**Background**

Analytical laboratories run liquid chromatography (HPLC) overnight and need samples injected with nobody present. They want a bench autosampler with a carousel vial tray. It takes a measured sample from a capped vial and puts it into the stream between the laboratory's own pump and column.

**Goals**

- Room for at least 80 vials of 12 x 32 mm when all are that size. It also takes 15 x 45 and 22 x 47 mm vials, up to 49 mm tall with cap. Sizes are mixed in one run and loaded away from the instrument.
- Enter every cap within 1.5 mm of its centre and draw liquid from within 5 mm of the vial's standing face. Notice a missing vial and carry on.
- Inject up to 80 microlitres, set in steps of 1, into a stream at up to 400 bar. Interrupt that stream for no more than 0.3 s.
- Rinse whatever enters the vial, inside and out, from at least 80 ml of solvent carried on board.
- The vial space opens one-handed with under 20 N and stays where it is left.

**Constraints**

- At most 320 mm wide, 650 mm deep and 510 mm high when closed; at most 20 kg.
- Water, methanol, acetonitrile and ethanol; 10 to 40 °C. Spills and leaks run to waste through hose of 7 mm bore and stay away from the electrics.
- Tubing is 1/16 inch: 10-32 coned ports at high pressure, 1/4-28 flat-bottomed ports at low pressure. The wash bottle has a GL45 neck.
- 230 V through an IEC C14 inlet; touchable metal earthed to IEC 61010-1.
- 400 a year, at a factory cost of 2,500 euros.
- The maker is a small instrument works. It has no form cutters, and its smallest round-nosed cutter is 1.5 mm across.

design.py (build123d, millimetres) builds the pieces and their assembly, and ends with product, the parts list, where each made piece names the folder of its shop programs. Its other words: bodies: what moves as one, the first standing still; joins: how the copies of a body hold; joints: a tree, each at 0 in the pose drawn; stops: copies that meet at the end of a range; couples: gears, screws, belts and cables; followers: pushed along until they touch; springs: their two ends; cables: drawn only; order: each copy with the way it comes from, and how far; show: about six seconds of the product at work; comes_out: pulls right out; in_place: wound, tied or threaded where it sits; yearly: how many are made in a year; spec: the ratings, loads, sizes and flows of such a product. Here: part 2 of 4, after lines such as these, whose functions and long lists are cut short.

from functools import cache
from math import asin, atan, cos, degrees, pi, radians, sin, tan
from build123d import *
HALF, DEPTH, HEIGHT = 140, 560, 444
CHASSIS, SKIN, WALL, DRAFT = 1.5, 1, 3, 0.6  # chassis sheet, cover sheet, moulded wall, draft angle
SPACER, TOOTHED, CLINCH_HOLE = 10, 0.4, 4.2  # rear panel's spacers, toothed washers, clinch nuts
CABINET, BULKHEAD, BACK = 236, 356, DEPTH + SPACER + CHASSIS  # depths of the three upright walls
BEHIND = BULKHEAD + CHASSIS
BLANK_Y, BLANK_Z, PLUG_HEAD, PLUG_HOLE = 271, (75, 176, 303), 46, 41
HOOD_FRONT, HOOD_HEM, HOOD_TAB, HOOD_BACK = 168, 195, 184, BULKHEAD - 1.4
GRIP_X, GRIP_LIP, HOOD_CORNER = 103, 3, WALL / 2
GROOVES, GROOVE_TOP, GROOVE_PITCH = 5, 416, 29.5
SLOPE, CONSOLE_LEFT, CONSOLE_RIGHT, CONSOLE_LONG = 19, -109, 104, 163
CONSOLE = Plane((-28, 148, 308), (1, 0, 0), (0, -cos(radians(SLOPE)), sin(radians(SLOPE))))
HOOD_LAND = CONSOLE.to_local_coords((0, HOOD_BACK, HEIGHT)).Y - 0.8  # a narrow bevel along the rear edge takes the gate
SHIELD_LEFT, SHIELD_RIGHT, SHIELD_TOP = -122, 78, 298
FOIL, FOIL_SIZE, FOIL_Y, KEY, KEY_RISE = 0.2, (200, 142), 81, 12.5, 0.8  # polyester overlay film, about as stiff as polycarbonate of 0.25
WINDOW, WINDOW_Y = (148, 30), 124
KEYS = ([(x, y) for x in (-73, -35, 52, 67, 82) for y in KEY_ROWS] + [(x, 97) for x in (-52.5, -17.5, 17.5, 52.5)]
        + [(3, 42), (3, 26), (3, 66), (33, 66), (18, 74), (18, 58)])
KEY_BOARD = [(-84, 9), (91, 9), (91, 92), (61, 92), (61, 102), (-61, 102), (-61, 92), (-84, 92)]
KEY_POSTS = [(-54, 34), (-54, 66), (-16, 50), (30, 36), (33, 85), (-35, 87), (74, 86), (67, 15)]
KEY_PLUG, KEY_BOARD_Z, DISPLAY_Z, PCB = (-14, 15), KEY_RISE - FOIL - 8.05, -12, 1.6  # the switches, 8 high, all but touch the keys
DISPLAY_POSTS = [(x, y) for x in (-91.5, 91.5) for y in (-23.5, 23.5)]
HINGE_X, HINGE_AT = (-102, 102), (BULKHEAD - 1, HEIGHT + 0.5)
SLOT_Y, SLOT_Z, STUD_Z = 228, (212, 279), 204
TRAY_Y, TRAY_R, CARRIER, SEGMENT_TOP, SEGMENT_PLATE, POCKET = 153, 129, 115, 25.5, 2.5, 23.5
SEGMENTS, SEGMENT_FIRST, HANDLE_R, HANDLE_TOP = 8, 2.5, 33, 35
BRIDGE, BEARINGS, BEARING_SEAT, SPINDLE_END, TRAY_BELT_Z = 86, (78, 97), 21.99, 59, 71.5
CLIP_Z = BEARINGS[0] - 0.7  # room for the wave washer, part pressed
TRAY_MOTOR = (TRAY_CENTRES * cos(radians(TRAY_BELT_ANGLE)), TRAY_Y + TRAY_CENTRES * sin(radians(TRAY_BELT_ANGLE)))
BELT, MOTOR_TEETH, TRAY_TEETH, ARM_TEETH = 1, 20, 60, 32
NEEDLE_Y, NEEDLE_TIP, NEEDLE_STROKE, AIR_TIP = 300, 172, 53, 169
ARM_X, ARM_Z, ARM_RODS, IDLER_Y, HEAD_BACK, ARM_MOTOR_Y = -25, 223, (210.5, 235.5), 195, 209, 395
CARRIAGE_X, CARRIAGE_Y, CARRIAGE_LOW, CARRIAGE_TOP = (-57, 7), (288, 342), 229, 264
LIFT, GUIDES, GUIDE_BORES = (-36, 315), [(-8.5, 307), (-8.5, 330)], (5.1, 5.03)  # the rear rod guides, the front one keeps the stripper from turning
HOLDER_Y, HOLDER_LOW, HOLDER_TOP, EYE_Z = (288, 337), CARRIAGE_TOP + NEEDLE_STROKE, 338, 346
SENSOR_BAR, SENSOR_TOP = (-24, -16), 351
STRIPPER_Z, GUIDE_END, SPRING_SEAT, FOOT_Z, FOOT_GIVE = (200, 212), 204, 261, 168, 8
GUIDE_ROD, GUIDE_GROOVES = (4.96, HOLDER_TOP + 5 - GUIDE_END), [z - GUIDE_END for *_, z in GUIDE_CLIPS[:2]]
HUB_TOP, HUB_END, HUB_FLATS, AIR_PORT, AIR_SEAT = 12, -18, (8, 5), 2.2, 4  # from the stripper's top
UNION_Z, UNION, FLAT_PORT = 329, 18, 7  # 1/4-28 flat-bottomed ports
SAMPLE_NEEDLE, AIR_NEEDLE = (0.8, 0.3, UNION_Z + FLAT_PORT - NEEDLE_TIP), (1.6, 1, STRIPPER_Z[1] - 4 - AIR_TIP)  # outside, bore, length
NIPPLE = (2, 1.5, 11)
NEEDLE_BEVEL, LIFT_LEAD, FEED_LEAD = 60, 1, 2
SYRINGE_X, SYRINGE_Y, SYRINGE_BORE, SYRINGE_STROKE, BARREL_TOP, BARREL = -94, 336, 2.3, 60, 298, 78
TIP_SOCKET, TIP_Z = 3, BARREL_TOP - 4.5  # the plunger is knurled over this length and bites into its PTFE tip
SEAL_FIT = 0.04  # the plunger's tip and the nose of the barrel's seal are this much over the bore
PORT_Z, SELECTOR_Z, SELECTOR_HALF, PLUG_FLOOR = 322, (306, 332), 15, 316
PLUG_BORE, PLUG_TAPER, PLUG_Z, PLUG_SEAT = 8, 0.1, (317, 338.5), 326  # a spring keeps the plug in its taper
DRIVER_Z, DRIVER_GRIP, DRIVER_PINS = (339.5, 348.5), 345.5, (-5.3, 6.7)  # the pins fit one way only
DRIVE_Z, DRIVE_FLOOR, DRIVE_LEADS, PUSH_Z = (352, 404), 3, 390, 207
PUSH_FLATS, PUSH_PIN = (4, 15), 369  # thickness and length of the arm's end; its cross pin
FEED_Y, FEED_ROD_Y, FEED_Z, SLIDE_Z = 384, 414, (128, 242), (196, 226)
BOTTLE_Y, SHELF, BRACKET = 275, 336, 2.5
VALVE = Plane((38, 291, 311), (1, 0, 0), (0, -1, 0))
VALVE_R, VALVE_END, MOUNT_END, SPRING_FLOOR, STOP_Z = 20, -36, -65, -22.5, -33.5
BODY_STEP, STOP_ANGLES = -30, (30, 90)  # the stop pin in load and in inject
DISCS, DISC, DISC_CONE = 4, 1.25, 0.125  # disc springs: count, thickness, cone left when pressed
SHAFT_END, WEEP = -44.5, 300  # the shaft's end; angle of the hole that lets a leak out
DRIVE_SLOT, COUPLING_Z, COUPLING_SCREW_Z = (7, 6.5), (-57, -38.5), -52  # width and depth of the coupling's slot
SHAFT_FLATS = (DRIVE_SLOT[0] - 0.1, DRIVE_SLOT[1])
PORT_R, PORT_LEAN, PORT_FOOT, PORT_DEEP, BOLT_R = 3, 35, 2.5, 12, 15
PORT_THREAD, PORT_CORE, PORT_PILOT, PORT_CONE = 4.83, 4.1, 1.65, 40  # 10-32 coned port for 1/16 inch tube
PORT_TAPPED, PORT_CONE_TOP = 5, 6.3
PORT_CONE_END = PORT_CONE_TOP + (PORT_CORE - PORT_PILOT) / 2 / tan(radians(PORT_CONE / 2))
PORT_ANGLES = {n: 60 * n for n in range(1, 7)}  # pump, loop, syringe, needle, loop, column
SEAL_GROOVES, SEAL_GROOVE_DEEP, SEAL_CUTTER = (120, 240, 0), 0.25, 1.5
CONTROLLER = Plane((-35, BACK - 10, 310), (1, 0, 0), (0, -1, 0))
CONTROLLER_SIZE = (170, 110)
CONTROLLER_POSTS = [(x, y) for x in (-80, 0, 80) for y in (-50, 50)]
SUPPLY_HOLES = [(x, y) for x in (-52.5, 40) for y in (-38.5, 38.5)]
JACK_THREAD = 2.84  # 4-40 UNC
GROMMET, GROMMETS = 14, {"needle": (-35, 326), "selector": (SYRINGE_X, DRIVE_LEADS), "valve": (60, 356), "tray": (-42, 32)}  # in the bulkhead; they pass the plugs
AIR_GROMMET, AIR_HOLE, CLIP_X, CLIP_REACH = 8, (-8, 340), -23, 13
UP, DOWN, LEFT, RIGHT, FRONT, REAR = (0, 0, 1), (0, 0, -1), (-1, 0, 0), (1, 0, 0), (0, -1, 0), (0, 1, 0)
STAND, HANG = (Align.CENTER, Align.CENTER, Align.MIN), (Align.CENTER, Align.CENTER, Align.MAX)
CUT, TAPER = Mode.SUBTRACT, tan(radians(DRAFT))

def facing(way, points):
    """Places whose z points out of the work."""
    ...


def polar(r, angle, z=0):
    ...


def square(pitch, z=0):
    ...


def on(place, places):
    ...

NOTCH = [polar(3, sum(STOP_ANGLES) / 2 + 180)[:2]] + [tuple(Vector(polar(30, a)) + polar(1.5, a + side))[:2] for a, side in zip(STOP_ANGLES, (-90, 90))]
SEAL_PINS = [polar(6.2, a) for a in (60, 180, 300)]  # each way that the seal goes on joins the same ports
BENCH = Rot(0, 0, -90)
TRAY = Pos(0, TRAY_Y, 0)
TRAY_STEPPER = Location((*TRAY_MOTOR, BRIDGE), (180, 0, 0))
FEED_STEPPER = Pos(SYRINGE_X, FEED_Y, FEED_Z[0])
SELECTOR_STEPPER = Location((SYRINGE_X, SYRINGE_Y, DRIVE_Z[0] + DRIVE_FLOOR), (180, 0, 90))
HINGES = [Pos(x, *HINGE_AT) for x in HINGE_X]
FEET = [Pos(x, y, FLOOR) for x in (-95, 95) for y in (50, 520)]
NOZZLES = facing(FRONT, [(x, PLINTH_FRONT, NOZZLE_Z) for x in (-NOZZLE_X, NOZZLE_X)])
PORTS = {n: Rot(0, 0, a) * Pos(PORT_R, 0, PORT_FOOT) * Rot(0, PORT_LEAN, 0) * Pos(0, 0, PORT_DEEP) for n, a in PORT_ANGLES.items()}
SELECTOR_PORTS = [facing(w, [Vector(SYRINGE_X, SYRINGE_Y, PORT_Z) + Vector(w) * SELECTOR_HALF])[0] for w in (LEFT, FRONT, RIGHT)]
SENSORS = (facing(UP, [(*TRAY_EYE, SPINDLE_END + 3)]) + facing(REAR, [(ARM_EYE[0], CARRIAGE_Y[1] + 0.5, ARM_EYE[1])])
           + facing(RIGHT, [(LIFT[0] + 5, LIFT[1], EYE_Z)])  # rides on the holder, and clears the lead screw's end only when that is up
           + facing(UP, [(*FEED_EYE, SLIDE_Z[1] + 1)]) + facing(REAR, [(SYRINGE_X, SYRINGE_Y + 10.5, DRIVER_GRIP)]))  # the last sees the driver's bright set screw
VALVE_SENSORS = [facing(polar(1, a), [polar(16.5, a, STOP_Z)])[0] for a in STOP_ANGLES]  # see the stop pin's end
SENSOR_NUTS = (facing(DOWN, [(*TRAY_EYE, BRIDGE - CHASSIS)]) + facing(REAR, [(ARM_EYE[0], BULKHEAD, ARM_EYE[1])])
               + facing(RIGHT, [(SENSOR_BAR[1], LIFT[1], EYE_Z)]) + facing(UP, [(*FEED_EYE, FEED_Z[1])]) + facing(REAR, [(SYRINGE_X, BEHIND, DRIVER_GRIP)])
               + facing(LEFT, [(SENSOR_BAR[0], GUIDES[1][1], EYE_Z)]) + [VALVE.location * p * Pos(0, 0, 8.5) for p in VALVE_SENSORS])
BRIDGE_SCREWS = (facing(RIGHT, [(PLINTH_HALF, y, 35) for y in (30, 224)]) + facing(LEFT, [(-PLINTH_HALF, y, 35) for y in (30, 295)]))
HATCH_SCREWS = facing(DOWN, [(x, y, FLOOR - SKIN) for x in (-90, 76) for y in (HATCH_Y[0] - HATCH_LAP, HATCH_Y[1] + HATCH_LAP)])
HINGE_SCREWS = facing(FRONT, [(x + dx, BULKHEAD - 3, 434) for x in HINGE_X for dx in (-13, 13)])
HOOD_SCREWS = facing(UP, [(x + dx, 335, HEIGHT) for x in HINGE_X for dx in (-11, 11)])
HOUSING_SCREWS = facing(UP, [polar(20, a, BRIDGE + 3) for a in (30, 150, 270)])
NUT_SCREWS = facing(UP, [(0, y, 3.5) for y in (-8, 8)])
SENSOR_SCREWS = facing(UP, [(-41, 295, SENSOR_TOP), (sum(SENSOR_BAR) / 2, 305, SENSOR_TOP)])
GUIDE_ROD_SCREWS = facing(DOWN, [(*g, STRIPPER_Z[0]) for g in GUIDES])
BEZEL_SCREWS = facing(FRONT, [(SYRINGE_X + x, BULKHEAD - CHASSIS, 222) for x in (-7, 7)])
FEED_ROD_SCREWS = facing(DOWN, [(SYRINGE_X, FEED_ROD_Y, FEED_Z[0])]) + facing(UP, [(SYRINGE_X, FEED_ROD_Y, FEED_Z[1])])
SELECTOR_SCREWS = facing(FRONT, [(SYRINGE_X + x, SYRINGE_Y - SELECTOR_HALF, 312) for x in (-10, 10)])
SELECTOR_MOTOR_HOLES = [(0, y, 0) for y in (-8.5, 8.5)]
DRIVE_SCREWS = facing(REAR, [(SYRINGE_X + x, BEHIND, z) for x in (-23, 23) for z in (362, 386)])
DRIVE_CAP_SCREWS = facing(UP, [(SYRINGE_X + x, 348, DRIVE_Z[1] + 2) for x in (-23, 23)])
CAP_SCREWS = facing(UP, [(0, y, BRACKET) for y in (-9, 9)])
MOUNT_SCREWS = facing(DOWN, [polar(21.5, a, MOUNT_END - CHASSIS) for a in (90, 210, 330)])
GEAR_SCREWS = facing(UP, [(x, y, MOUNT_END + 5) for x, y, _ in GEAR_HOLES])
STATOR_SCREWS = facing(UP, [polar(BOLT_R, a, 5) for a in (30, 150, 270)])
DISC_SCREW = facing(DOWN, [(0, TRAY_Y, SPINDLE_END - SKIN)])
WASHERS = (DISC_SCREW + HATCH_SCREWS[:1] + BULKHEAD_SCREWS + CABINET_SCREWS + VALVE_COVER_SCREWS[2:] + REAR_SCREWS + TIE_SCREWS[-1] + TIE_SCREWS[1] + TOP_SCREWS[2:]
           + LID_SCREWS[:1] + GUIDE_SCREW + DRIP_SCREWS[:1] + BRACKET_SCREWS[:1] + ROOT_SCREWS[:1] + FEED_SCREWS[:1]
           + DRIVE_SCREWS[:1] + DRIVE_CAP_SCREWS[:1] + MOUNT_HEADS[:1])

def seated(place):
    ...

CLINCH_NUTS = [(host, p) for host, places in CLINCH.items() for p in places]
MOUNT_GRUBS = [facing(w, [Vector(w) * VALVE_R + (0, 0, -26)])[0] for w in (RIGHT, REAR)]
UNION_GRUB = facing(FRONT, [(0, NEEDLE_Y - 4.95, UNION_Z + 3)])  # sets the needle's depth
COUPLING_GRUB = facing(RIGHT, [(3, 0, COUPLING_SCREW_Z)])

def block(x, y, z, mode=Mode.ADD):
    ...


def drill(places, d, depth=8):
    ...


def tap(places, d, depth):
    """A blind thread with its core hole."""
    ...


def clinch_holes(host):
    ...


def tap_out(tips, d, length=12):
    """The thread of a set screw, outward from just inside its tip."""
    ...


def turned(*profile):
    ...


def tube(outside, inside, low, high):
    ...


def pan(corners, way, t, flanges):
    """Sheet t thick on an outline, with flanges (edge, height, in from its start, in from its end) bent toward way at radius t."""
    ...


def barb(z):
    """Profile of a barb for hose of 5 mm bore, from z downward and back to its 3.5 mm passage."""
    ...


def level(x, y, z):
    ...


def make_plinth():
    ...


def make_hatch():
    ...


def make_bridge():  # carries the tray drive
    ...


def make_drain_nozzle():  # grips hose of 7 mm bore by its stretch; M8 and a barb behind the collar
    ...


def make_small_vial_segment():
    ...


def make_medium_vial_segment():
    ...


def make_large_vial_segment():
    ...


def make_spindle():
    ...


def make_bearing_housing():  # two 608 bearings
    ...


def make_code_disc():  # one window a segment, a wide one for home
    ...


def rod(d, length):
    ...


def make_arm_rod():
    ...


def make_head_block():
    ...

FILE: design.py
def make_needle_holder():
    with BuildPart() as holder:
        block((-47, CARRIAGE_X[1]), HOLDER_Y, (HOLDER_LOW + 6, HOLDER_TOP))
        block((-15.5, CARRIAGE_X[1]), HOLDER_Y, (HOLDER_LOW, HOLDER_TOP))  # lands on the carriage
        drill([Pos(*LIFT, HOLDER_TOP)], 8.2, 20)
        tap(on(Pos(*LIFT, HOLDER_TOP), NUT_SCREWS), 3, 11.5)
        tap([Pos(p.position.X, p.position.Y, HOLDER_TOP) for p in SENSOR_SCREWS], 3, 11.5)
        for place, d in zip(GUIDES, GUIDE_BORES):
            drill([Pos(*place, HOLDER_TOP)], d, 30)
        drill([Pos(0, NEEDLE_Y, HOLDER_TOP)], 10, 30)
        tap_out(UNION_GRUB, 4)
    return holder.part


def make_sensor_block():
    front = HOLDER_Y[0] + 2
    with BuildPart() as sensors:
        with BuildSketch(Plane.XY.offset(HOLDER_TOP)) as plan:
            Polygon((-47, front), (SENSOR_BAR[1], front), (SENSOR_BAR[1], HOLDER_Y[1]), (SENSOR_BAR[0], HOLDER_Y[1]), (SENSOR_BAR[0], front + 11), (-47, front + 11), align=None)
            fillet(plan.vertices().sort_by_distance((SENSOR_BAR[0], front + 11, 0))[0], 6.5)
        extrude(amount=SENSOR_TOP - HOLDER_TOP)
        drill([SENSOR_NUTS[2], SENSOR_NUTS[5]], 5)
        drill(SENSOR_SCREWS, 3.4, 15)
    return sensors.part


def clipped_rod(d, length, *grooves):
    """A ground rod with grooves for E-clips 3.2."""
    r = d / 2
    cuts = [p for z in grooves for p in ((r, z), (1.6, z), (1.6, z + 0.65), (r, z + 0.65))]
    return turned((0, 0), (r - 0.3, 0), (r, 0.5), *cuts, (r, length - 0.5), (r - 0.3, length), (0, length))


def make_guide_rod(grooves=GUIDE_GROOVES):
    with BuildPart() as guide:
        add(clipped_rod(*GUIDE_ROD, *grooves))
        tap(facing(DOWN, [(0, 0, 0)]), 3, 7)
    return guide.part


def make_stripper_spring():
    return tube(9.2, 7.2, 0, SPRING_SEAT - STRIPPER_Z[1])


def make_stripper_block():
    with BuildPart() as stripper:
        block((-14, CARRIAGE_X[1]), (NEEDLE_Y - 7, GUIDES[1][1] + 6), STRIPPER_Z)
        drill([Pos(*g, STRIPPER_Z[1]) for g in GUIDES], 5, STRIPPER_Z[1] - GUIDE_END)
        drill(GUIDE_ROD_SCREWS, 3.4)
        drill([Pos(0, NEEDLE_Y, STRIPPER_Z[1])], 8.1, 15)
    return stripper.part


def make_foot_sleeve():  # locks the hub, carries the foot, and lands on the cap with the air needle 7 mm in
    length = STRIPPER_Z[0] - FOOT_Z - FOOT_GIVE
    return turned((3.3, 0), (5, 0), (5, length), (4, length), (4, length - 7.5), (3.75, length - 7.5), (3.75, 3), (3.3, 3))


def make_stripper_foot():  # covers the points, and holds the vial down as they leave it
    return turned((0.9, 0), (3.25, 0), (3.25, FOOT_GIVE + 3), (3.7, FOOT_GIVE + 3), (3.7, FOOT_GIVE + 5), (2.6, FOOT_GIVE + 5), (2.6, 2), (0.9, 2))


def make_foot_spring():
    return tube(4.8, 3.8, 0, STRIPPER_Z[1] + HUB_END - FOOT_Z - 2)


def hub_blank():
    return turned((0.825, HUB_END), (3.6, HUB_END), (4, HUB_END + 0.4), (4, 0), (5, 0), (5, HUB_TOP), (2.5, HUB_TOP),
                  (2.5, AIR_SEAT + 1.2), (2.25, AIR_SEAT + 1.2), (2.25, AIR_SEAT), (1, AIR_SEAT), (1, -4), (0.825, -4))


def make_needle_hub():  # held by its flats, nipple to the rear, while the sleeve is tightened; the side hole feeds the gap between the needles
    with BuildPart() as hub:
        add(hub_blank())
        for side in (-1, 1):
            block(sorted((side * HUB_FLATS[0] / 2, side * 6)), (-6, 6), (HUB_FLATS[1], HUB_TOP), CUT)
        drill(facing(REAR, [(0, 5, AIR_PORT)]), NIPPLE[0] + 0.05, 5)
    return hub.part


def make_air_nipple():  # for hose of 1.5 bore
    return tube(*NIPPLE[:2], 0, NIPPLE[2])


def make_air_seal():  # the sample needle slides in it; it is squeezed by a fifth when the nut seats
    return tube(3.7, 0.75, 0, 1)


def make_needle_nut():  # knurled
    seat = HUB_TOP - AIR_SEAT - 0.8
    return turned((0.6, 0), (2, 0), (2, 1.2), (2.5, 1.7), (2.5, seat - 1.5), (2.1, seat - 1.5), (2.1, seat), (4.5, seat), (4.5, seat + 4), (0.6, seat + 4))


def needle(outside, inside, length):
    with BuildPart() as piece:
        add(tube(outside, inside, -2, length))
        split(bisect_by=Plane((0, 0, outside / 2 * tan(radians(NEEDLE_BEVEL)))).rotated((0, -NEEDLE_BEVEL, 0)))
    return piece.part


def make_sample_needle():
    return needle(*SAMPLE_NEEDLE)


def make_air_needle():
    return needle(*AIR_NEEDLE)


# Syringe and wash bottle

def plug_radius(z):
    return (PLUG_BORE + PLUG_TAPER * (z - PLUG_Z[0])) / 2


def selector_blank():  # three 1/4-28 flat-bottomed ports round a plug, a fourth for the syringe
    ports = SELECTOR_PORTS + facing(DOWN, [(SYRINGE_X, SYRINGE_Y, SELECTOR_Z[0])])
    with BuildPart() as body:
        block((SYRINGE_X - SELECTOR_HALF, SYRINGE_X + SELECTOR_HALF), (SYRINGE_Y - SELECTOR_HALF, BULKHEAD), SELECTOR_Z)
        drill([Pos(SYRINGE_X, SYRINGE_Y, SELECTOR_Z[1])], PLUG_BORE, SELECTOR_Z[1] - PLUG_FLOOR)
        drill(ports, 6.35, 5.5)
        drill(ports, 5.4, FLAT_PORT)
        drill(ports, 1.5, 12)
        drill(SELECTOR_SCREWS, 3.8, 40)
    return body.part


def make_selector_body():
    with BuildPart() as body:
        add(selector_blank())
        with Locations((SYRINGE_X, SYRINGE_Y, PLUG_Z[0])):
            Cone(PLUG_BORE / 2, plug_radius(SELECTOR_Z[1]), SELECTOR_Z[1] - PLUG_Z[0], align=STAND, mode=CUT)
    return body.part


def make_selector_plug():  # free to sink 1 mm as it wears, and to float on the driver's pins
    (low, top), neck = PLUG_Z, SELECTOR_Z[1] + 1
    with BuildPart() as plug:
        add(turned((0, low), (plug_radius(low), low), (plug_radius(neck), neck), (9, neck), (9, top), (3, top), (3, PLUG_SEAT), (0, PLUG_SEAT)))
        drill(facing(DOWN, [(0, 0, low)]), 1.5, PORT_Z - low + 0.75)
        drill(facing(FRONT, [(0, -5, PORT_Z)]), 1.5, 5)
        drill([Pos(x, 0, top) for x in DRIVER_PINS], 2.2, 4)
    return plug.part


def make_plug_spring():
    return tube(5.5, 3.9, 0, DRIVER_Z[0] - PLUG_SEAT)


def make_plug_driver():  # the motor's shaft bottoms in it
    low, top = DRIVER_Z
    with BuildPart() as driver:
        add(turned((0, low), (9.5, low), (9.5, top), (2, top), (2, top - 5.5), (0, top - 5.5)))
        drill([Pos(x, 0, top) for x in DRIVER_PINS], 1.98, 10)
        tap_out(facing(FRONT, [(0, -2, DRIVER_GRIP)]), 3)
    return driver.part


def drive_outline(z):
    with BuildSketch(Plane((SYRINGE_X, BULKHEAD - 13, z))) as outline:
        Circle(30)
        Rectangle(60, 30, align=(Align.CENTER, Align.MIN), mode=CUT)
        Rectangle(60, 13, align=(Align.CENTER, Align.MIN))
    return outline.sketch


def make_drive_housing():
    with BuildPart() as housing:
        extrude(drive_outline(DRIVE_Z[0]), DRIVE_Z[1] - DRIVE_Z[0], UP)
        with BuildSketch(Plane((SYRINGE_X, SYRINGE_Y, DRIVE_Z[0] + DRIVE_FLOOR))):
            RectangleRounded(33, 33, 6.5)
        extrude(amount=DRIVE_Z[1], mode=CUT)
        drill([SELECTOR_STEPPER * Pos(0, 0, DRIVE_FLOOR)], 7.1, DRIVE_FLOOR)
        drill([SELECTOR_STEPPER * Pos(p) * Pos(0, 0, DRIVE_FLOOR) for p in SELECTOR_MOTOR_HOLES], 3.4)
        drill(facing(REAR, [(SYRINGE_X, BULKHEAD, DRIVE_LEADS)]), GROMMET + 5)  # clears the grommet
        tap(DRIVE_SCREWS + DRIVE_CAP_SCREWS, 3, 9)
    return housing.part


def make_drive_cap():
    with BuildPart() as cap:
        extrude(drive_outline(DRIVE_Z[1]), 2, UP)
        drill(DRIVE_CAP_SCREWS, 3.4)
    return cap.part


def make_barrel():  # precision-bore tube; each tip is matched to its barrel
    return tube(6.5, SYRINGE_BORE, -BARREL, 0)


def make_barrel_end():  # 1/4-28, knurled; it is cemented to the outside of the glass, and stays dry
    end = SELECTOR_Z[0] + FLAT_PORT - BARREL_TOP - 0.3
    return turned((3.3, -6), (5, -6), (5, end - 8.2), (2.5, end - 8.2), (2.5, end - 6.2), (3.175, end - 6.2), (3.175, end - 1.5),
                  (2.5, end - 0.9), (2.5, end), (1.75, end), (1.75, 1), (3.3, 1))


def make_barrel_seal():  # its nose seals in the glass and its tip on the port's floor
    nose, tip = (SYRINGE_BORE + SEAL_FIT) / 2, SELECTOR_Z[0] + FLAT_PORT - BARREL_TOP
    return turned((0.6, -2), (nose - 0.15, -2), (nose, -1.6), (nose, 0), (3.2, 0), (3.2, 1), (1.7, 1), (1.7, tip), (0.6, tip))


def make_plunger():
    return rod(1.36, TIP_Z - PUSH_Z - PUSH_FLATS[0] / 2 - 1)


def make_plunger_button():  # lies loose in the arm until the barrel has centred it, and its nut is tightened
    return turned((0, -11), (1.1, -11), (1.5, -10.6), (1.5, -2), (1.1, -2), (1.1, 0), (3.5, 0), (3.5, 5), (0.7, 5), (0.7, 1), (0, 1))


def make_plunger_tip():
    land, skirt = (SYRINGE_BORE + SEAL_FIT) / 2, SYRINGE_BORE / 2 - 0.02
    return turned((0.675, -TIP_SOCKET), (skirt, -TIP_SOCKET), (skirt, 0), (land, 0.3), (land, 1.7), (skirt, 2), (0, 2), (0, 0), (0.675, 0))


def push_arm_blank():
    return clipped_rod(8, FEED_Y - 10 - (SYRINGE_Y - 8))


def make_push_arm():  # a cross pin sets its reach and keeps its flats level
    with BuildPart() as arm:
        add(push_arm_blank())
        for side in (-1, 1):
            block((-5, 5), sorted((side * PUSH_FLATS[0] / 2, side * 5)), (0, PUSH_FLATS[1]), CUT)
        drill(facing(FRONT, [(0, -4, 8)]), 4)
        drill(facing(RIGHT, [(4, 0, PUSH_PIN - SYRINGE_Y + 8)]), 2.98)
    return arm.part


def make_feed_slide():
    with BuildPart() as slide:
        block((SYRINGE_X - 15, SYRINGE_X + 15), (FEED_Y - 20, FEED_ROD_Y + 9), SLIDE_Z)
        drill([Pos(SYRINGE_X, FEED_Y, SLIDE_Z[1])], 10.4, 30)
        drill([Pos(SYRINGE_X, FEED_ROD_Y, SLIDE_Z[1])], 8, 30)
        drill(facing(FRONT, [(SYRINGE_X, FEED_Y - 20, PUSH_Z)]), 8.03, 11)
        drill(facing(RIGHT, [(SYRINGE_X + 15, PUSH_PIN, PUSH_Z)]), 2.97, 30)
        tap(on(Pos(SYRINGE_X, FEED_Y, SLIDE_Z[1]), NUT_SCREWS), 3, 11.5)
    return slide.part


def make_feed_rod():
    length = FEED_Z[1] - FEED_Z[0] - 2 * CHASSIS
    with BuildPart() as guide:
        add(rod(7.93, length))
        tap([Pos(0, 0, length)] + facing(DOWN, [(0, 0, 0)]), 3, 7)
    return guide.part


def make_feed_frame():
    x, reach = (SYRINGE_X - 28, SYRINGE_X + 28), FEED_ROD_Y + 9 - BEHIND
    with BuildPart() as frame:
        add(pan([(x[0], BEHIND, FEED_Z[0]), (x[1], BEHIND, FEED_Z[0]), (x[1], BEHIND, FEED_Z[1]), (x[0], BEHIND, FEED_Z[1])],
                REAR, CHASSIS, [(0, reach, 0, 0), (2, reach, 0, 0)]))
        with BuildSketch(Plane.XZ.offset(-BEHIND)):
            with Locations((SYRINGE_X, PUSH_Z - SYRINGE_STROKE / 2)):
                SlotOverall(SYRINGE_STROKE + 14, 14, rotation=90)
        extrude(amount=-CHASSIS, mode=CUT)
        drill([FEED_STEPPER * Pos(0, 0, 4)], 22.2)
        drill([Pos(SYRINGE_X, FEED_Y, FEED_Z[1])], 10)
        drill(on(FEED_STEPPER, facing(UP, square(31, CHASSIS))) + FEED_ROD_SCREWS, 3.4)
        clinch_holes("Feed frame")
        drill([SENSORS[3] * Pos(0, 0, 18)], 5)
    return frame.part


def make_slot_bezel():
    with BuildPart() as bezel:
        with BuildSketch(Plane((SYRINGE_X, BULKHEAD, PUSH_Z - SYRINGE_STROKE / 2), RIGHT, FRONT)):
            with Locations((0, 9)):
                SlotOverall(SYRINGE_STROKE + 36, 29, rotation=90)
            SlotOverall(SYRINGE_STROKE + 10, 15, rotation=90, mode=CUT)
        extrude(amount=CHASSIS)
        drill(BEZEL_SCREWS, 3.4)
    return bezel.part


def make_bottle_bracket():
    half, top = 32, SHELF + BRACKET
    with BuildPart() as bracket:
        add(pan(level((SYRINGE_X - half, SYRINGE_X + half), (BOTTLE_Y, BULKHEAD), top), DOWN, BRACKET,
                [(1, 10, 0, 5.5), (2, 17, 5.5, 47.5), (2, 17, 47.5, 5.5), (3, 10, 5.5, 0)]))
        with Locations((SYRINGE_X, BOTTLE_Y, SHELF)):
            Cylinder(half - 2 * BRACKET, BRACKET, align=STAND)
        drill([Pos(SYRINGE_X, SYRINGE_Y, top)], 21)
        drill([Pos(SYRINGE_X, BOTTLE_Y, top), Pos(SYRINGE_X + 12, 312, top)], 8)
        drill(on(Pos(SYRINGE_X, BOTTLE_Y, SHELF), CAP_SCREWS), 3.4)
        clinch_holes("Bottle bracket")
    return bracket.part


def make_bottle_cap():  # GL45 cap
    with BuildPart() as cap:
        add(turned((0, 0), (25.2, 0), (25.6, -20), (26.9, -20), (27, -25), (22.5, -25), (22.5, -3), (0, -3)))
        with Locations((0, 0, -20)):
            with PolarLocations(25.4, 40):
                Cone(1.4, 1.1, 19, align=STAND)
        with Locations(*[(p.position.X, p.position.Y, -3) for p in CAP_SCREWS]):
            Cone(2.8, 3, 6.5, align=HANG)
        drill(CAP_SCREWS, 2.4, BRACKET + 8)
        drill([Pos()], 3)
    return cap.part


BOTTLE_OUTSIDE = [(0, -100, 0), (28, -100, 7), (28, -36, 12), (22.5, -26, 4), (22.5, 0, 0)]  # 100 ml, GL45 neck: r, z, corner radius
BOTTLE_INSIDE = [(0, -97, 0), (25.3, -97, 5), (25.3, -37, 10), (18, -26, 6), (18, 0, 0)]


def make_wash_bottle():
    with BuildPart() as bottle:
        with BuildSketch(Plane.XZ) as section:
            corners = BOTTLE_OUTSIDE + BOTTLE_INSIDE[::-1]
            Polygon(*[c[:2] for c in corners], align=None)
            for r, z, radius in corners:
                if radius:
                    fillet(section.vertices().sort_by_distance((r, z, 0))[0], radius)
        revolve(axis=Axis.Z)
    return bottle.part


# Injection valve

def stator_height(r):
    mouth = PORTS[6].position
    return mouth.Z - (r - mouth.X) * tan(radians(PORT_LEAN))


def stator_blank():
    return turned((0, 0), (VALVE_R, 0), (VALVE_R, stator_height(VALVE_R)), (5, stator_height(5)), (0, stator_height(5)))


def make_stator():
    with BuildPart() as stator:
        add(stator_blank())
        with Locations(*PORTS.values()):
            add(turned((0, 1), (PORT_THREAD / 2, 1), (PORT_THREAD / 2, -PORT_TAPPED), (PORT_CORE / 2, -PORT_TAPPED), (PORT_CORE / 2, -PORT_CONE_TOP),
                       (PORT_PILOT / 2, -PORT_CONE_END), (PORT_PILOT / 2, -PORT_DEEP), (0, -PORT_DEEP)), mode=CUT)
        drill(facing(DOWN, [polar(PORT_R, a) for a in PORT_ANGLES.values()]), 0.5, PORT_FOOT + 0.4)
        drill(STATOR_SCREWS, 4.3)
        drill([p * Pos(0, 0, 12) for p in STATOR_SCREWS], 8, 12)
    return stator.part


def rotor_seal_blank():
    return turned((0, -3), (8.5, -3), (8.5, -0.5), (4.3, -0.5), (4.3, 0), (0, 0))


def make_rotor_seal():  # drawn in load
    with BuildPart() as seal:
        add(rotor_seal_blank())
        for start in SEAL_GROOVES:  # round-bottomed, 1.1 wide for the smallest cutter
            ends = [polar(PORT_R, start + a, SEAL_CUTTER / 2 - SEAL_GROOVE_DEEP) for a in (0, 60)]
            with BuildSketch(Plane(ends[0], z_dir=polar(1, start + 90))):
                Circle(SEAL_CUTTER / 2)
            revolve(axis=Axis.Z, revolution_arc=60, mode=CUT)
            with Locations(*ends):
                Sphere(SEAL_CUTTER / 2, rotation=(90, 0, 0), mode=CUT)
        drill([Pos(p) for p in SEAL_PINS], 2.15)
    return seal.part


def valve_shaft_blank():
    return turned((0, -3), (9, -3), (9, -8), (4.98, -8), (4.98, SHAFT_END + 0.5), (4.5, SHAFT_END), (0, SHAFT_END))


def make_valve_shaft():
    with BuildPart() as shaft:
        add(valve_shaft_blank())
        for side in (-1, 1):
            block(sorted((side * SHAFT_FLATS[0] / 2, side * 6)), (-6, 6), (SHAFT_END, SHAFT_END + SHAFT_FLATS[1]), CUT)
        drill([Pos(p) for p in SEAL_PINS], 1.98)
        drill(VALVE_SENSORS[:1], 2.97, 25)
    return shaft.part


def valve_body_blank():
    return turned((12.1, 0), (VALVE_R - 0.02, 0), (VALVE_R - 0.02, BODY_STEP + 0.5), (VALVE_R - 0.5, BODY_STEP), (13, BODY_STEP), (13, VALVE_END),
                  (5, VALVE_END), (5, SPRING_FLOOR), (12.1, SPRING_FLOOR))


def make_valve_body():
    with BuildPart() as body:
        add(valve_body_blank())
        with BuildSketch(Plane.XY.offset(VALVE_END)):
            Polygon(*NOTCH, align=None)
        extrude(amount=BODY_STEP - VALVE_END, mode=CUT)  # clears the pin even with the springs free
        tap([Pos(p.position.X, p.position.Y, 0) for p in STATOR_SCREWS], 4, 9)
        drill(facing(polar(1, WEEP), [polar(VALVE_R, WEEP, -3)]), 2, 9)
    return body.part


def valve_mount_blank():
    return turned((11, MOUNT_END), (25, MOUNT_END), (25, -21), (VALVE_R, -21), (VALVE_R, BODY_STEP), (17.5, BODY_STEP), (17.5, MOUNT_END + 5), (11, MOUNT_END + 5))


def make_valve_mount():
    with BuildPart() as mount:
        add(valve_mount_blank())
        drill(GEAR_SCREWS, 3.2)
        tap(MOUNT_SCREWS, 3, 9)
        tap_out(MOUNT_GRUBS, 4)
        tap_out(VALVE_SENSORS, 5)
        drill(facing(RIGHT, [(26, 0, COUPLING_SCREW_Z)]), 6, 12)  # key reaches the coupling
    return mount.part


def coupling_blank():
    return tube(20, 8, *COUPLING_Z)


def make_coupling():  # the valve's shaft slides in its slot, so the disc springs never load the gear motor
    with BuildPart() as coupling:
        add(coupling_blank())
        with Locations((0, 0, COUPLING_Z[1])):
            Box(DRIVE_SLOT[0], 22, DRIVE_SLOT[1], align=HANG, mode=CUT)
        tap_out(COUPLING_GRUB, 4)
    return coupling.part


# Hood: built in place, then set on the console's axes, along which it leaves its mould

def drafted(x, grow):
    """Everything to the right of x on the console's face; the border moves by grow for each mm of depth."""
    with BuildPart() as room:
        with BuildSketch(Plane.XZ):
            Polygon((x - 200 * grow, 200), (x + 600 * grow, -600), (400, -600), (400, 200), align=None)
        extrude(amount=700, both=True)
    return CONSOLE * room.part


def console_prism(outline, x):
    with BuildPart() as prism:
        with BuildSketch(Plane.YZ.offset(x[0])):
            Polygon(*outline, align=None)
        extrude(amount=x[1] - x[0], dir=RIGHT)
    return CONSOLE * prism.part


@cache
def hood_body(inset):
    """The hood's outside, or the room in it, run on far to the rear and down."""
    with BuildPart() as console:
        add(console_prism([(inset, -inset), (CONSOLE_LONG - inset, -inset), (CONSOLE_LONG - inset + 70 * TAPER, -70), (inset - 70 * TAPER, -70)], (-130, 130)))
        add(drafted(CONSOLE_RIGHT - inset, TAPER), mode=CUT)
    with BuildPart() as notch:
        add(console_prism([(0, -inset), (300, -inset), (300, 100), (0, 100)], (-130, 130)))
        add(drafted(CONSOLE_RIGHT + 1 + inset, -TAPER), mode=CUT)
    with BuildPart() as body:
        block((-HALF - 20, HALF), (HOOD_FRONT + inset, 620), (-50, HEIGHT - inset))
        if inset:
            add(drafted(HALF - CONSOLE.origin.X - 3.8, 0.85 * TAPER), mode=CUT)
        else:
            fillet([e for e in body.edges() if -HALF < e.center().X and e.center().Y < 600 and e.center().Z > 0], 2)
        add(notch.part, mode=CUT)
        add(console.part)
        add(drafted(CONSOLE_LEFT + inset, -TAPER), mode=Mode.INTERSECT)
        if inset:  # the corners between the walls
            fillet([e for e in body.edges() if not e.is_interior and e.center().Y < 500 and e.center().Z > 0], HOOD_CORNER)
        else:  # the console's root on the front wall
            fillet([e for e in body.edges() if abs(e.center().Y - HOOD_FRONT) < 0.01 and e.center().X < CONSOLE.origin.X + CONSOLE_RIGHT + 0.5 and e.is_interior], HOOD_CORNER)
    return body.part


@cache
def hood_skin():
    """The outside with its finger lip, its grooves and the foil's recess."""
    with BuildPart() as skin:
        add(hood_body(0))
        with BuildSketch(Plane.XZ.offset(-HOOD_FRONT)) as lip:
            x, z = GRIP_X - 4, HOOD_HEM + 4
            Polygon((x - 2, -50), (HALF - 3, -50), (HALF - 3, z), (x + 0.5, z), (x - 2, HOOD_TAB - 2), align=None)
            fillet(lip.vertices().sort_by_distance((x, z, 0))[0], 10)
        extrude(amount=GRIP_LIP, taper=20)
        for k in range(GROOVES):
            z = GROOVE_TOP - k * GROOVE_PITCH
            for start, way, inward, length in (((SHIELD_RIGHT, HOOD_FRONT, z), RIGHT, REAR, 70), ((HALF, HOOD_FRONT - 1, z), REAR, LEFT, CABINET - HOOD_FRONT + 1)):
                with BuildSketch(Plane(start, inward, way)):
                    Polygon((-1, -1.6), (1, -0.4), (1, 0.4), (-1, 1.6), align=None)
                extrude(amount=length, dir=way, mode=CUT)
        block((HALF - 1, HALF), (CABINET - 0.7, CABINET + 0.7), (GROOVE_TOP - 2, HEIGHT), CUT)
        with BuildSketch(CONSOLE):
            with Locations((0, FOIL_Y)):
                Rectangle(FOIL_SIZE[0] + 1, FOIL_SIZE[1] + 1)
        extrude(amount=-FOIL, mode=CUT)
    return skin.part


def hood_ports():
    """The capillaries' notch, open to the rear so that the hood swings off them, and the hole over the guide's stud."""
    with BuildPart() as ports:
        with BuildSketch(Plane.YZ.offset(HALF)):
            with Locations((CABINET, sum(SLOT_Z) / 2)):
                RectangleRounded(2 * (CABINET - SLOT_Y), SLOT_Z[1] - SLOT_Z[0], 2.5)
            with Locations((SLOT_Y - 1, STUD_Z)):
                Circle(2)
        extrude(amount=-6)
    return ports.part


@cache
def hood_moulding():
    with BuildPart() as hood:
        add(hood_skin())
        add(hood_body(WALL), mode=CUT)
        block((-HALF - 5, HALF + 5), (HOOD_BACK, 700), (-60, HEIGHT + 5), CUT)
        block((0, HALF + 5), (CABINET, 700), (-60, GROOVE_TOP), CUT)
        block((-HALF - 5, HALF + 5), (HOOD_FRONT + 8, 700), (-60, HOOD_HEM), CUT)
        with BuildSketch(Plane.XZ.offset(-HOOD_FRONT + GRIP_LIP)) as hem:
            Polygon((-150, -60), (150, -60), (150, HOOD_HEM), (GRIP_X, HOOD_HEM), (GRIP_X - 2, HOOD_TAB), (SHIELD_RIGHT, HOOD_TAB), (SHIELD_RIGHT, SHIELD_TOP),
                    (SHIELD_LEFT, SHIELD_TOP), (SHIELD_LEFT, HOOD_TAB), (-150, HOOD_TAB), align=None)
            fillet(hem.vertices().sort_by_distance((GRIP_X, HOOD_HEM, 0))[0], 6)
        extrude(amount=GRIP_LIP + 9, dir=REAR, mode=CUT)
        add(hood_ports(), mode=CUT)
        add(console_prism([(HOOD_LAND, 0), (300, 0), (300, -300), (HOOD_LAND, -300)], (-200, 200)), mode=CUT)
        for x in HINGE_X:
            block((x - 7, x + 7), (HOOD_BACK - 5, HOOD_BACK), (HEIGHT - 4, HEIGHT), CUT)
        for posts, z, up, d, pilot in ((KEY_POSTS, KEY_BOARD_Z, 0, 2.2, 1.75), (DISPLAY_POSTS, DISPLAY_Z, WINDOW_Y, 2.9, 2.4)):
            places = [CONSOLE.location * Pos(x, y + up, z) for x, y in posts]
            with Locations(*places):
                Cone(d, d + 0.2, -z - WALL + 0.2, align=STAND)
            drill([p * Rot(180, 0, 0) for p in places], pilot, -z - 1.8)
        with BuildSketch(CONSOLE):
            with Locations((0, WINDOW_Y)):
                Rectangle(WINDOW[0] + 1, WINDOW[1] + 1)
            with Locations(*KEYS):
                Circle(5.5)
        extrude(amount=-WALL, mode=CUT)
    return hood.part


def make_hood():
    with BuildPart() as hood:
        add(CONSOLE.to_local_coords(hood_moulding()))
        with Locations(*on(CONSOLE.location.inverse(), HOOD_SCREWS)):
            CounterSinkHole(1.7, 3.4, 4, 90)
    return hood.part


def make_shield():
    with BuildPart() as shield:
        with BuildSketch(Plane.XZ.offset(-HOOD_FRONT - WALL)):
            with Locations((SHIELD_LEFT - 10, HOOD_TAB)):
                Rectangle(SHIELD_RIGHT - SHIELD_LEFT + 25, SHIELD_TOP - HOOD_TAB + 4, align=Align.MIN)
        extrude(amount=3, dir=REAR)
    return shield.part


def foil_face(lift):
    """The keypad's face with its 30 embossed keys, as a solid from below."""
    with BuildPart() as face:
        block((-FOIL_SIZE[0] / 2, FOIL_SIZE[0] / 2), (FOIL_Y - FOIL_SIZE[1] / 2, FOIL_Y + FOIL_SIZE[1] / 2), (-5, lift))
        with Locations(*[(x, y, lift) for x, y in KEYS]):
            Cone(KEY / 2 + lift / 2, KEY / 2 + lift / 2 - KEY_RISE, KEY_RISE, align=STAND)
    return face.part


def make_keypad_foil():
    with BuildPart() as foil:
        add(foil_face(0))
        add(foil_face(-FOIL), mode=CUT)
        with BuildSketch():
            with Locations((0, WINDOW_Y)):
                RectangleRounded(*WINDOW, 2)
        extrude(amount=-1, mode=CUT)
    return foil.part


def board(outline, holes, d):
    with BuildPart() as piece:
        with BuildSketch():
            Polygon(*outline, align=None)
            with Locations(*holes):
                Circle(d / 2, mode=CUT)
        extrude(amount=PCB)
    return piece.part


def make_keypad_board():
    return board(KEY_BOARD, KEY_POSTS, 2.5)


CONTROLLER_OUTLINE = [(x * CONTROLLER_SIZE[0] / 2, y * CONTROLLER_SIZE[1] / 2) for x, y in ((-1, -1), (1, -1), (1, 1), (-1, 1))]


def make_controller_board():
    return board(CONTROLLER_OUTLINE, CONTROLLER_POSTS, 3.2)


# Bought parts

@cache
def screw(d, length, head="pan"):
    """ISO 7045 or tapping (pan), ISO 4762 (socket), ISO 10642 (sunk), ISO 4026 (set)."""
    r = d / 2
    crown = {"pan": [(r, 0), (0.94 * d, 0), (0.94 * d, 0.36 * d), (0.53 * d, 0.8 * d), (0, 0.8 * d)],
             "socket": [(r, 0), (0.75 * d + 0.5, 0), (0.75 * d + 0.5, d), (0, d)], "sunk": [(r, -0.62 * d), (1.12 * d, 0), (0, 0)], "set": [(r, 0), (0, 0)]}[head]
    top = crown[-1][1]
    with BuildPart() as piece:
        add(turned((0, -length), (r - 0.3, -length), (r, 0.3 - length), *crown))
        with BuildSketch(Plane.XY.offset(top)):
            if head == "pan":
                Rectangle(0.9 * d, 0.2 * d)
                Rectangle(0.2 * d, 0.9 * d)
            else:
                RegularPolygon({"socket": 0.4, "sunk": 0.33, "set": 0.25}[head] * d, 6, major_radius=False)
        extrude(amount=-0.45 * d, mode=CUT)
    return piece.part


def grub(d, length):
    return Pos(0, 0, length) * screw(d, length, "set")


def nut(d, flats, high):
    with BuildPart() as piece:
        with BuildSketch():
            RegularPolygon(flats / 2, 6, major_radius=False)
            Circle(d / 2, mode=CUT)
        extrude(amount=high)
    return piece.part


def e_clip(groove, outside, t):
    with BuildPart() as clip:
        add(tube(outside, groove, 0, t))
        block((0, outside), (-0.42 * groove, 0.42 * groove), (0, t), CUT)
    return clip.part


def stepper(side, length, holes, thread, shaft, boss=22):
    with BuildPart() as motor:
        Box(side, side, length, align=HANG)
        chamfer(motor.edges().filter_by(Axis.Z), 0.106 * side)
        Cylinder(boss / 2, 2, align=STAND)
        drill([Pos(p) for p in square(holes)], thread, 4.5)
        drill([Pos(0, 0, 2)], shaft, 16)
    return motor.part


def d_shaft(d, length, flat):
    with BuildPart() as shaft:
        add(tube(d, 0, -14, length))
        if flat:
            block((flat, d), (-d, d), (length - 15 if d > 5 else 4, length), CUT)
    return shaft.part


def lead_nut(d, barrel):
    with BuildPart() as piece:
        add(turned((d / 2, 3.5), (11, 3.5), (11, 0), (barrel / 2, 0), (barrel / 2, -11.5), (d / 2, -11.5)))
        drill(NUT_SCREWS, 3.5, 3.5)
    return piece.part


def pulley(teeth, bore, hub):
    """GT2 pulley for a 6 mm belt, about the belt's middle."""
    r = teeth / pi - BELT / 2
    with BuildPart() as piece:
        add(turned((bore / 2, -11.5), (hub / 2, -11.5), (hub / 2, -4.5), (r + 2.3, -4.5), (r + 2.3, -3.5), (r, -3.5), (r, 3.5), (r + 2.3, 3.5), (r + 2.3, 4.5), (bore / 2, 4.5)))
        tap_out(facing(RIGHT, [(2, 0, -8)]), 4)
    return piece.part


def belt(teeth_a, teeth_b, centres):
    with BuildPart() as band:
        for grow, mode in ((BELT / 2, Mode.ADD), (-BELT / 2, CUT)):
            a, b = teeth_a / pi + grow, teeth_b / pi + grow
            angle = 90 - degrees(asin((a - b) / centres))
            near, far = polar(a, angle), Vector(centres, 0) + polar(b, angle)
            with BuildSketch():
                with BuildLine():
                    ThreePointArc(near, (-a, 0), (near[0], -near[1]))
                    ThreePointArc(far, (centres + b, 0), (far.X, -far.Y))
                    Line(near, far)
                    Line((near[0], -near[1]), (far.X, -far.Y))
                make_face()
            extrude(amount=3, both=True, mode=mode)
    return band.part


def hinge_plate():
    with BuildPart() as plate:
        with BuildSketch(Plane.XZ.offset(-1)):
            with Locations((0, -10.5)):
                SlotOverall(38, 13)
        extrude(amount=3)
        block((-6, 6), (-2, 1), (-5, 0))
        Cylinder(2.5, 12, rotation=(0, 90, 0))
        block((-3, 3), (-3, 3), (-4, 3), CUT)
        Cylinder(1.25, 12, rotation=(0, 90, 0))
        drill(on(HINGES[0].inverse(), HINGE_SCREWS[:2]), 3.4)
    return plate.part


def hinge_leaf():
    under = HEIGHT - WALL - HINGE_AT[1]
    with BuildPart() as leaf:
        block((-17, 17), (-28, -5), (under - 4, under))
        block((-2.9, 2.9), (-5.2, -2.2), (under - 2, 0))
        block((-2.9, 2.9), (-5.2, 0), (-2.5, 0))
        Cylinder(2.5, 5.8, rotation=(0, 90, 0))
        Cylinder(1.25, 5.8, rotation=(0, 90, 0), mode=CUT)
        drill(on(HINGES[0].inverse(), HOOD_SCREWS[:2]), 3)
    return leaf.part


def hole_plug():
    r = PLUG_HOLE / 2
    with BuildPart() as plug:
        add(turned((0, 1.6), (PLUG_HEAD / 2 - 1.5, 1.3), (PLUG_HEAD / 2, 0.5), (PLUG_HEAD / 2, 0), (r - 0.05, 0), (r - 0.05, -1.05), (r + 0.5, -1.6),
                   (r - 0.5, -8), (r - 1.4, -8), (r - 1.4, 0), (0, 0)))
        with PolarLocations(r, 8):
            block((-3, 3), (-2, 2), (-8, -0.4), CUT)
    return plug.part

def fitting(knob):
    """Finger-tight 10-32 fitting, seated in its port."""
    tip = PORT_CONE_END - 0.3
    with BuildPart() as piece:
        add(turned((0.8, -tip), (PORT_PILOT / 2 + 0.3 * tan(radians(PORT_CONE / 2)), -tip), (1.9, -PORT_CONE_TOP - 0.15 / tan(radians(PORT_CONE / 2))),
                   (1.9, -4.4), (PORT_THREAD / 2, -4), (PORT_THREAD / 2, 3), (2.9, 3), (2.9, 8), (knob / 2, 8), (knob / 2, 15), (0.8, 15)))
        with Locations((0, 0, 8)):
            with PolarLocations(knob / 2 + 0.2, 12):
                Cylinder(0.7, 7, align=STAND, mode=CUT)
    return piece.part


def sample_loop():
    """200 microlitres of 1/16 inch tube, 0.75 bore, from port 2 to port 5, coiled over the drip tray."""
    first, last = [Line(*[(PORTS[n] * Pos(0, 0, s)).position for s in (0.1 - PORT_DEEP, 17)]) for n in (2, 5)]
    coil = Plane((25.5, -6, 50), LEFT, FRONT) * Helix(2.2, 8.8, 12.5)
    with BuildPart() as loop:
        with BuildLine():
            add([first, coil, last])
            Spline(first @ 1, coil @ 0, tangents=[first % 1, coil % 0], tangent_scalars=[1.5, 1.5])
            Spline(coil @ 1, last @ 1, tangents=[coil % 1, -(last % 1)])
        with BuildSketch(Plane(first @ 0, z_dir=first % 0)):
            Circle(0.79)
            Circle(0.375, mode=CUT)
        sweep(clean=False)
    return loop.part


def gear_motor(d, length, boss, shaft, holes, deep):
    with BuildPart() as motor:
        Cylinder(d / 2, length, align=HANG)
        Cylinder(boss / 2, 2.5, align=STAND)
        drill([Pos(p) for p in holes], 3, deep)
        drill([Pos(0, 0, 2.5)], shaft, 16.5)
    return motor.part


def disc_spring():
    return turned((5.1, DISC_CONE), (10, 0), (10, DISC), (5.1, DISC + DISC_CONE))


def grommet(hole, bore, outside, lip):
    with BuildPart() as ring:
        with Locations((0, 0, lip / 2), (0, 0, -CHASSIS - lip / 2)):
            Cylinder(outside / 2, lip)
        fillet(ring.edges(), 0.4 * lip)
        Cylinder(hole / 2, CHASSIS, align=HANG)
        drill([Pos(0, 0, lip)], bore)
    return ring.part


def p_clip():
    with BuildPart() as clip:
        block((-5.5, 5.5), (-4, CLIP_REACH), (0, 2))
        with Locations((0, CLIP_REACH, 4.2)):
            Cylinder(4.2, 11, rotation=(0, 90, 0))
            Cylinder(3.2, 11, rotation=(0, 90, 0), mode=CUT)
        drill([Pos(0, 0, 2)], 3.4)
    return clip.part


def circlip():
    with BuildPart() as clip:
        add(tube(21.8, 17, 0, 1.2))
        block((0, 12), (-1, 1), (0, 1.2), CUT)
    return clip.part


def tube_nut(bore):
    """Flangeless 1/4-28 fitting with its ferrule, from the port's mouth."""
    return turned((bore / 2, -FLAT_PORT), (2.5, -FLAT_PORT), (2.5, -5), (3.175, -5), (3.175, 3), (4.5, 3), (4.5, 11), (bore / 2, 11))


def union():
    port = [(3.175, 0), (3.175, 5.5), (2.7, 5.5), (2.7, FLAT_PORT), (0.125, FLAT_PORT)]
    return turned((4.95, 0), (4.95, UNION), *[(r, UNION - z) for r, z in port], *port[::-1])


def drain_tee():
    with BuildPart() as tee:
        add(turned((3.5, 8), (6, 8), (6, 0), (8, 0), (8, -4), (4.5, -4), (4.5, -14), *barb(-14), (1.75, -2), (3.5, -2)))
        add(Pos(0, 0, -9) * Rot(0, -90, 0) * turned((1.75, -3), (2.6, -3), *barb(-6)[1:]))
        drill(facing(RIGHT, [(6, 0, -9)]), 3.5, 6)
    return tee.part


def edge_strip():
    with BuildPart() as strip:
        block((-20, 20), (-0.8, CHASSIS + 0.8), (-3, 0.8))
        block((-20, 20), (0, CHASSIS), (-3, 0), CUT)
    return strip.part


def display():
    with BuildPart() as module:
        Box(190, 54, PCB, align=HANG)
        Box(166, 42, -DISPLAY_Z - WALL, align=STAND)
        drill([Pos(x, y, 0) for x, y in DISPLAY_POSTS], 3.5)
    return module.part


def supply():
    with BuildPart() as unit:
        block((-64.5, 47.5), (-48.5, 48.5), (0, 30))
        block((47.5, 64.5), (-48.5, 48.5), (0, 1.5))
        block((47.5, 62.5), (-46, 22), (0, 19.5))
        drill(facing(DOWN, [(x, y, 0) for x, y in SUPPLY_HOLES]), 3, 3.5)
    return unit.part


def inlet():
    with BuildPart() as unit:
        with BuildSketch():
            RectangleRounded(31, 51.5, 2)
        extrude(amount=3)
        with BuildSketch():
            RectangleRounded(27.1, 47.1, 2.3)
        extrude(amount=-24)
        block((-12.3, 12.3), (-21.8, -5.2), (-13.5, 3), CUT)
        with Locations((-7, -15.5, -14), (7, -15.5, -14), (0, -11.5, -14)):
            Box(2, 4, 15.5, align=STAND)
        block((-8.8, 8.8), (7.7, 20.3), (3, 5))
        for side in (-1, 1):
            with BuildSketch(Plane.XZ):
                Polygon((side * 13.2, -CHASSIS - 0.1), (side * 14.4, -CHASSIS - 0.1), (side * 13.2, -9), align=None)
            extrude(amount=4, both=True)
    return unit.part


def fan():
    with BuildPart() as unit:
        Box(60, 60, 25, align=STAND)
        drill([Pos(0, 0, 25)], 57, 25)
        Cylinder(15.5, 25, align=STAND)
        with PolarLocations(22, 3):
            Box(16, 3, 3, align=STAND)
        with Locations((0, 0, 14)):
            with PolarLocations(21, 7):
                Box(13, 1, 18, rotation=(40, 0, 0))
        drill([Pos(p) for p in square(50, 25)], 4.3, 25)
    return unit.part


def remote_socket():
    with BuildPart() as unit:
        Box(31, 12.5, 4, align=HANG)
        block((-8.3, 8.3), (-4.2, 4.2), (-10, 7))
        drill([Pos(x, 0, 0) for x in (-12.5, 12.5)], JACK_THREAD)
    return unit.part


def jack_post():
    with BuildPart() as post:
        add(nut(JACK_THREAD, 4.75, 4.8))
        add(tube(JACK_THREAD, 0, -6.4, 0.8))
    return post.part


def air_pump():
    with BuildPart() as unit:
        Box(50, 27, 6, align=STAND)
        Cylinder(13.5, 62, align=STAND)
        drill(facing(DOWN, [(x, 0, 0) for x in (-20, 20)]), 3)
    return unit.part


def standoff():
    with BuildPart() as piece:
        add(tube(4.2, 3, 0, 10))
    return piece.part


def earth_tag():
    with BuildPart() as tag:
        add(tube(8, 4.3, 0, 0.8))
        block((3, 14), (-2, 2), (0, 0.8))
    return tag.part


if __name__ == "__main__":
    pan_6, pan_8, pan_10, tapping = screw(3, 6), screw(3, 8), screw(3, 10), screw(2.9, 9.5)
    grub_4, nema_17, shaft_5 = grub(4, 5), stepper(42.3, 34, 31, 3, 5), d_shaft(5, 24, 2)
    small, medium, large = make_small_vial_segment(), make_medium_vial_segment(), make_large_vial_segment()
    arm_rod, head_block, nozzle, plug, plate, leaf = make_arm_rod(), make_head_block(), make_drain_nozzle(), hole_plug(), hinge_plate(), hinge_leaf()
    sector = [TRAY * Pos(0, 0, CARRIER) * Rot(0, 0, SEGMENT_FIRST + k * 360 / SEGMENTS) for k in range(SEGMENTS)]
    valve, console, controller = VALVE.location, CONSOLE.location, CONTROLLER.location
    tray_pulley, arm_pulley = Pos(0, TRAY_Y, TRAY_BELT_Z), Pos(ARM_X, ARM_MOTOR_Y, ARM_Z)
    motor_pulley = Location((*TRAY_MOTOR, TRAY_BELT_Z), (180, 0, 0))
    hub, lift_nut, feed_nut = Pos(0, NEEDLE_Y, STRIPPER_Z[1]), Pos(*LIFT, HOLDER_TOP), Pos(SYRINGE_X, FEED_Y, SLIDE_Z[1])
    syringe, cap = Pos(SYRINGE_X, SYRINGE_Y, 0), Pos(SYRINGE_X, BOTTLE_Y, SHELF)
    push_arm = Plane((SYRINGE_X, SYRINGE_Y - 8, PUSH_Z), RIGHT, REAR).location
    side_grub, toothed, sensor, guide_rod = Rot(0, 90, 0), tube(6, 3.2, 0, TOOTHED), rod(5, 25), make_guide_rod()
    thumb_screw = turned((0, -8), (1.2, -8), (1.5, -7.7), (1.5, 0), (3, 0), (3, 5), (6, 5), (6, 7.5), (0, 7.5))
    clinch_nut = turned((1.5, -0.9), (CLINCH_HOLE / 2, -0.9), (CLINCH_HOLE / 2, 0), (3.15, 0), (3.15, 1.5), (1.5, 1.5))
    assembly = Compound(children=[
        BENCH * make_plinth(),  # Plinth-1
        *[BENCH * p * clinch_nut for _, p in CLINCH_NUTS],  # Clinch nut
        *[BENCH * p * toothed for p in WASHERS],  # Toothed washer
        *[BENCH * p * turned((2.15, 0), (10, 0), (8.5, -10), (4.5, -10), (4.5, -2.8), (2.15, -2.8)) for p in FEET],  # Foot
        *[BENCH * p * Pos(0, 0, -2.8) * Rot(180, 0, 0) * screw(4, 10) for p in FEET],  # Foot screw
        *[BENCH * p * Pos(0, 0, CHASSIS) * nut(4, 7, 3.2) for p in FEET],  # Foot nut
        *[BENCH * p * nozzle for p in NOZZLES],  # Drain nozzle
        *[BENCH * p * Pos(0, 0, -CHASSIS - 4) * nut(8, 13, 4) for p in NOZZLES],  # Nozzle nut
        BENCH * make_hatch(),  # Hatch-1
        *[BENCH * seated(p) * pan_6 for p in HATCH_SCREWS],  # Hatch screw
        BENCH * make_bridge(),  # Bridge-1
        *[BENCH * p * pan_6 for p in BRIDGE_SCREWS],  # Bridge screw
        BENCH * TRAY * make_bearing_housing(),  # Bearing housing-1
        *[BENCH * TRAY * p * pan_6 for p in HOUSING_SCREWS],  # Housing screw
        *[BENCH * TRAY * Pos(0, 0, z) * tube(22, 12.6, 0, 7) for z in BEARINGS],  # Bearing outer ring
        *[BENCH * TRAY * Pos(0, 0, z) * tube(12.5, 8, 0, 7) for z in BEARINGS],  # Bearing inner ring
        BENCH * TRAY * make_spindle(),  # Spindle-1
        BENCH * TRAY * Pos(0, 0, BEARINGS[0] - 0.5) * tube(16, 8.4, 0, 0.5),  # Preload washer-1
        BENCH * TRAY * Pos(0, 0, CLIP_Z - 0.7) * e_clip(6, 12, 0.7),  # Spindle clip-1
        BENCH * tray_pulley * pulley(TRAY_TEETH, 8, 20),  # Tray pulley-1
        BENCH * tray_pulley * Pos(3.995, 0, -8) * side_grub * grub_4,  # Pulley set screw-1
        BENCH * TRAY * Pos(0, 0, SPINDLE_END) * make_code_disc(),  # Code disc-1
        BENCH * seated(DISC_SCREW[0]) * pan_6,  # Disc screw-1
        BENCH * TRAY_STEPPER * nema_17,  # Stepper-1
        BENCH * TRAY_STEPPER * shaft_5,  # Stepper shaft-1
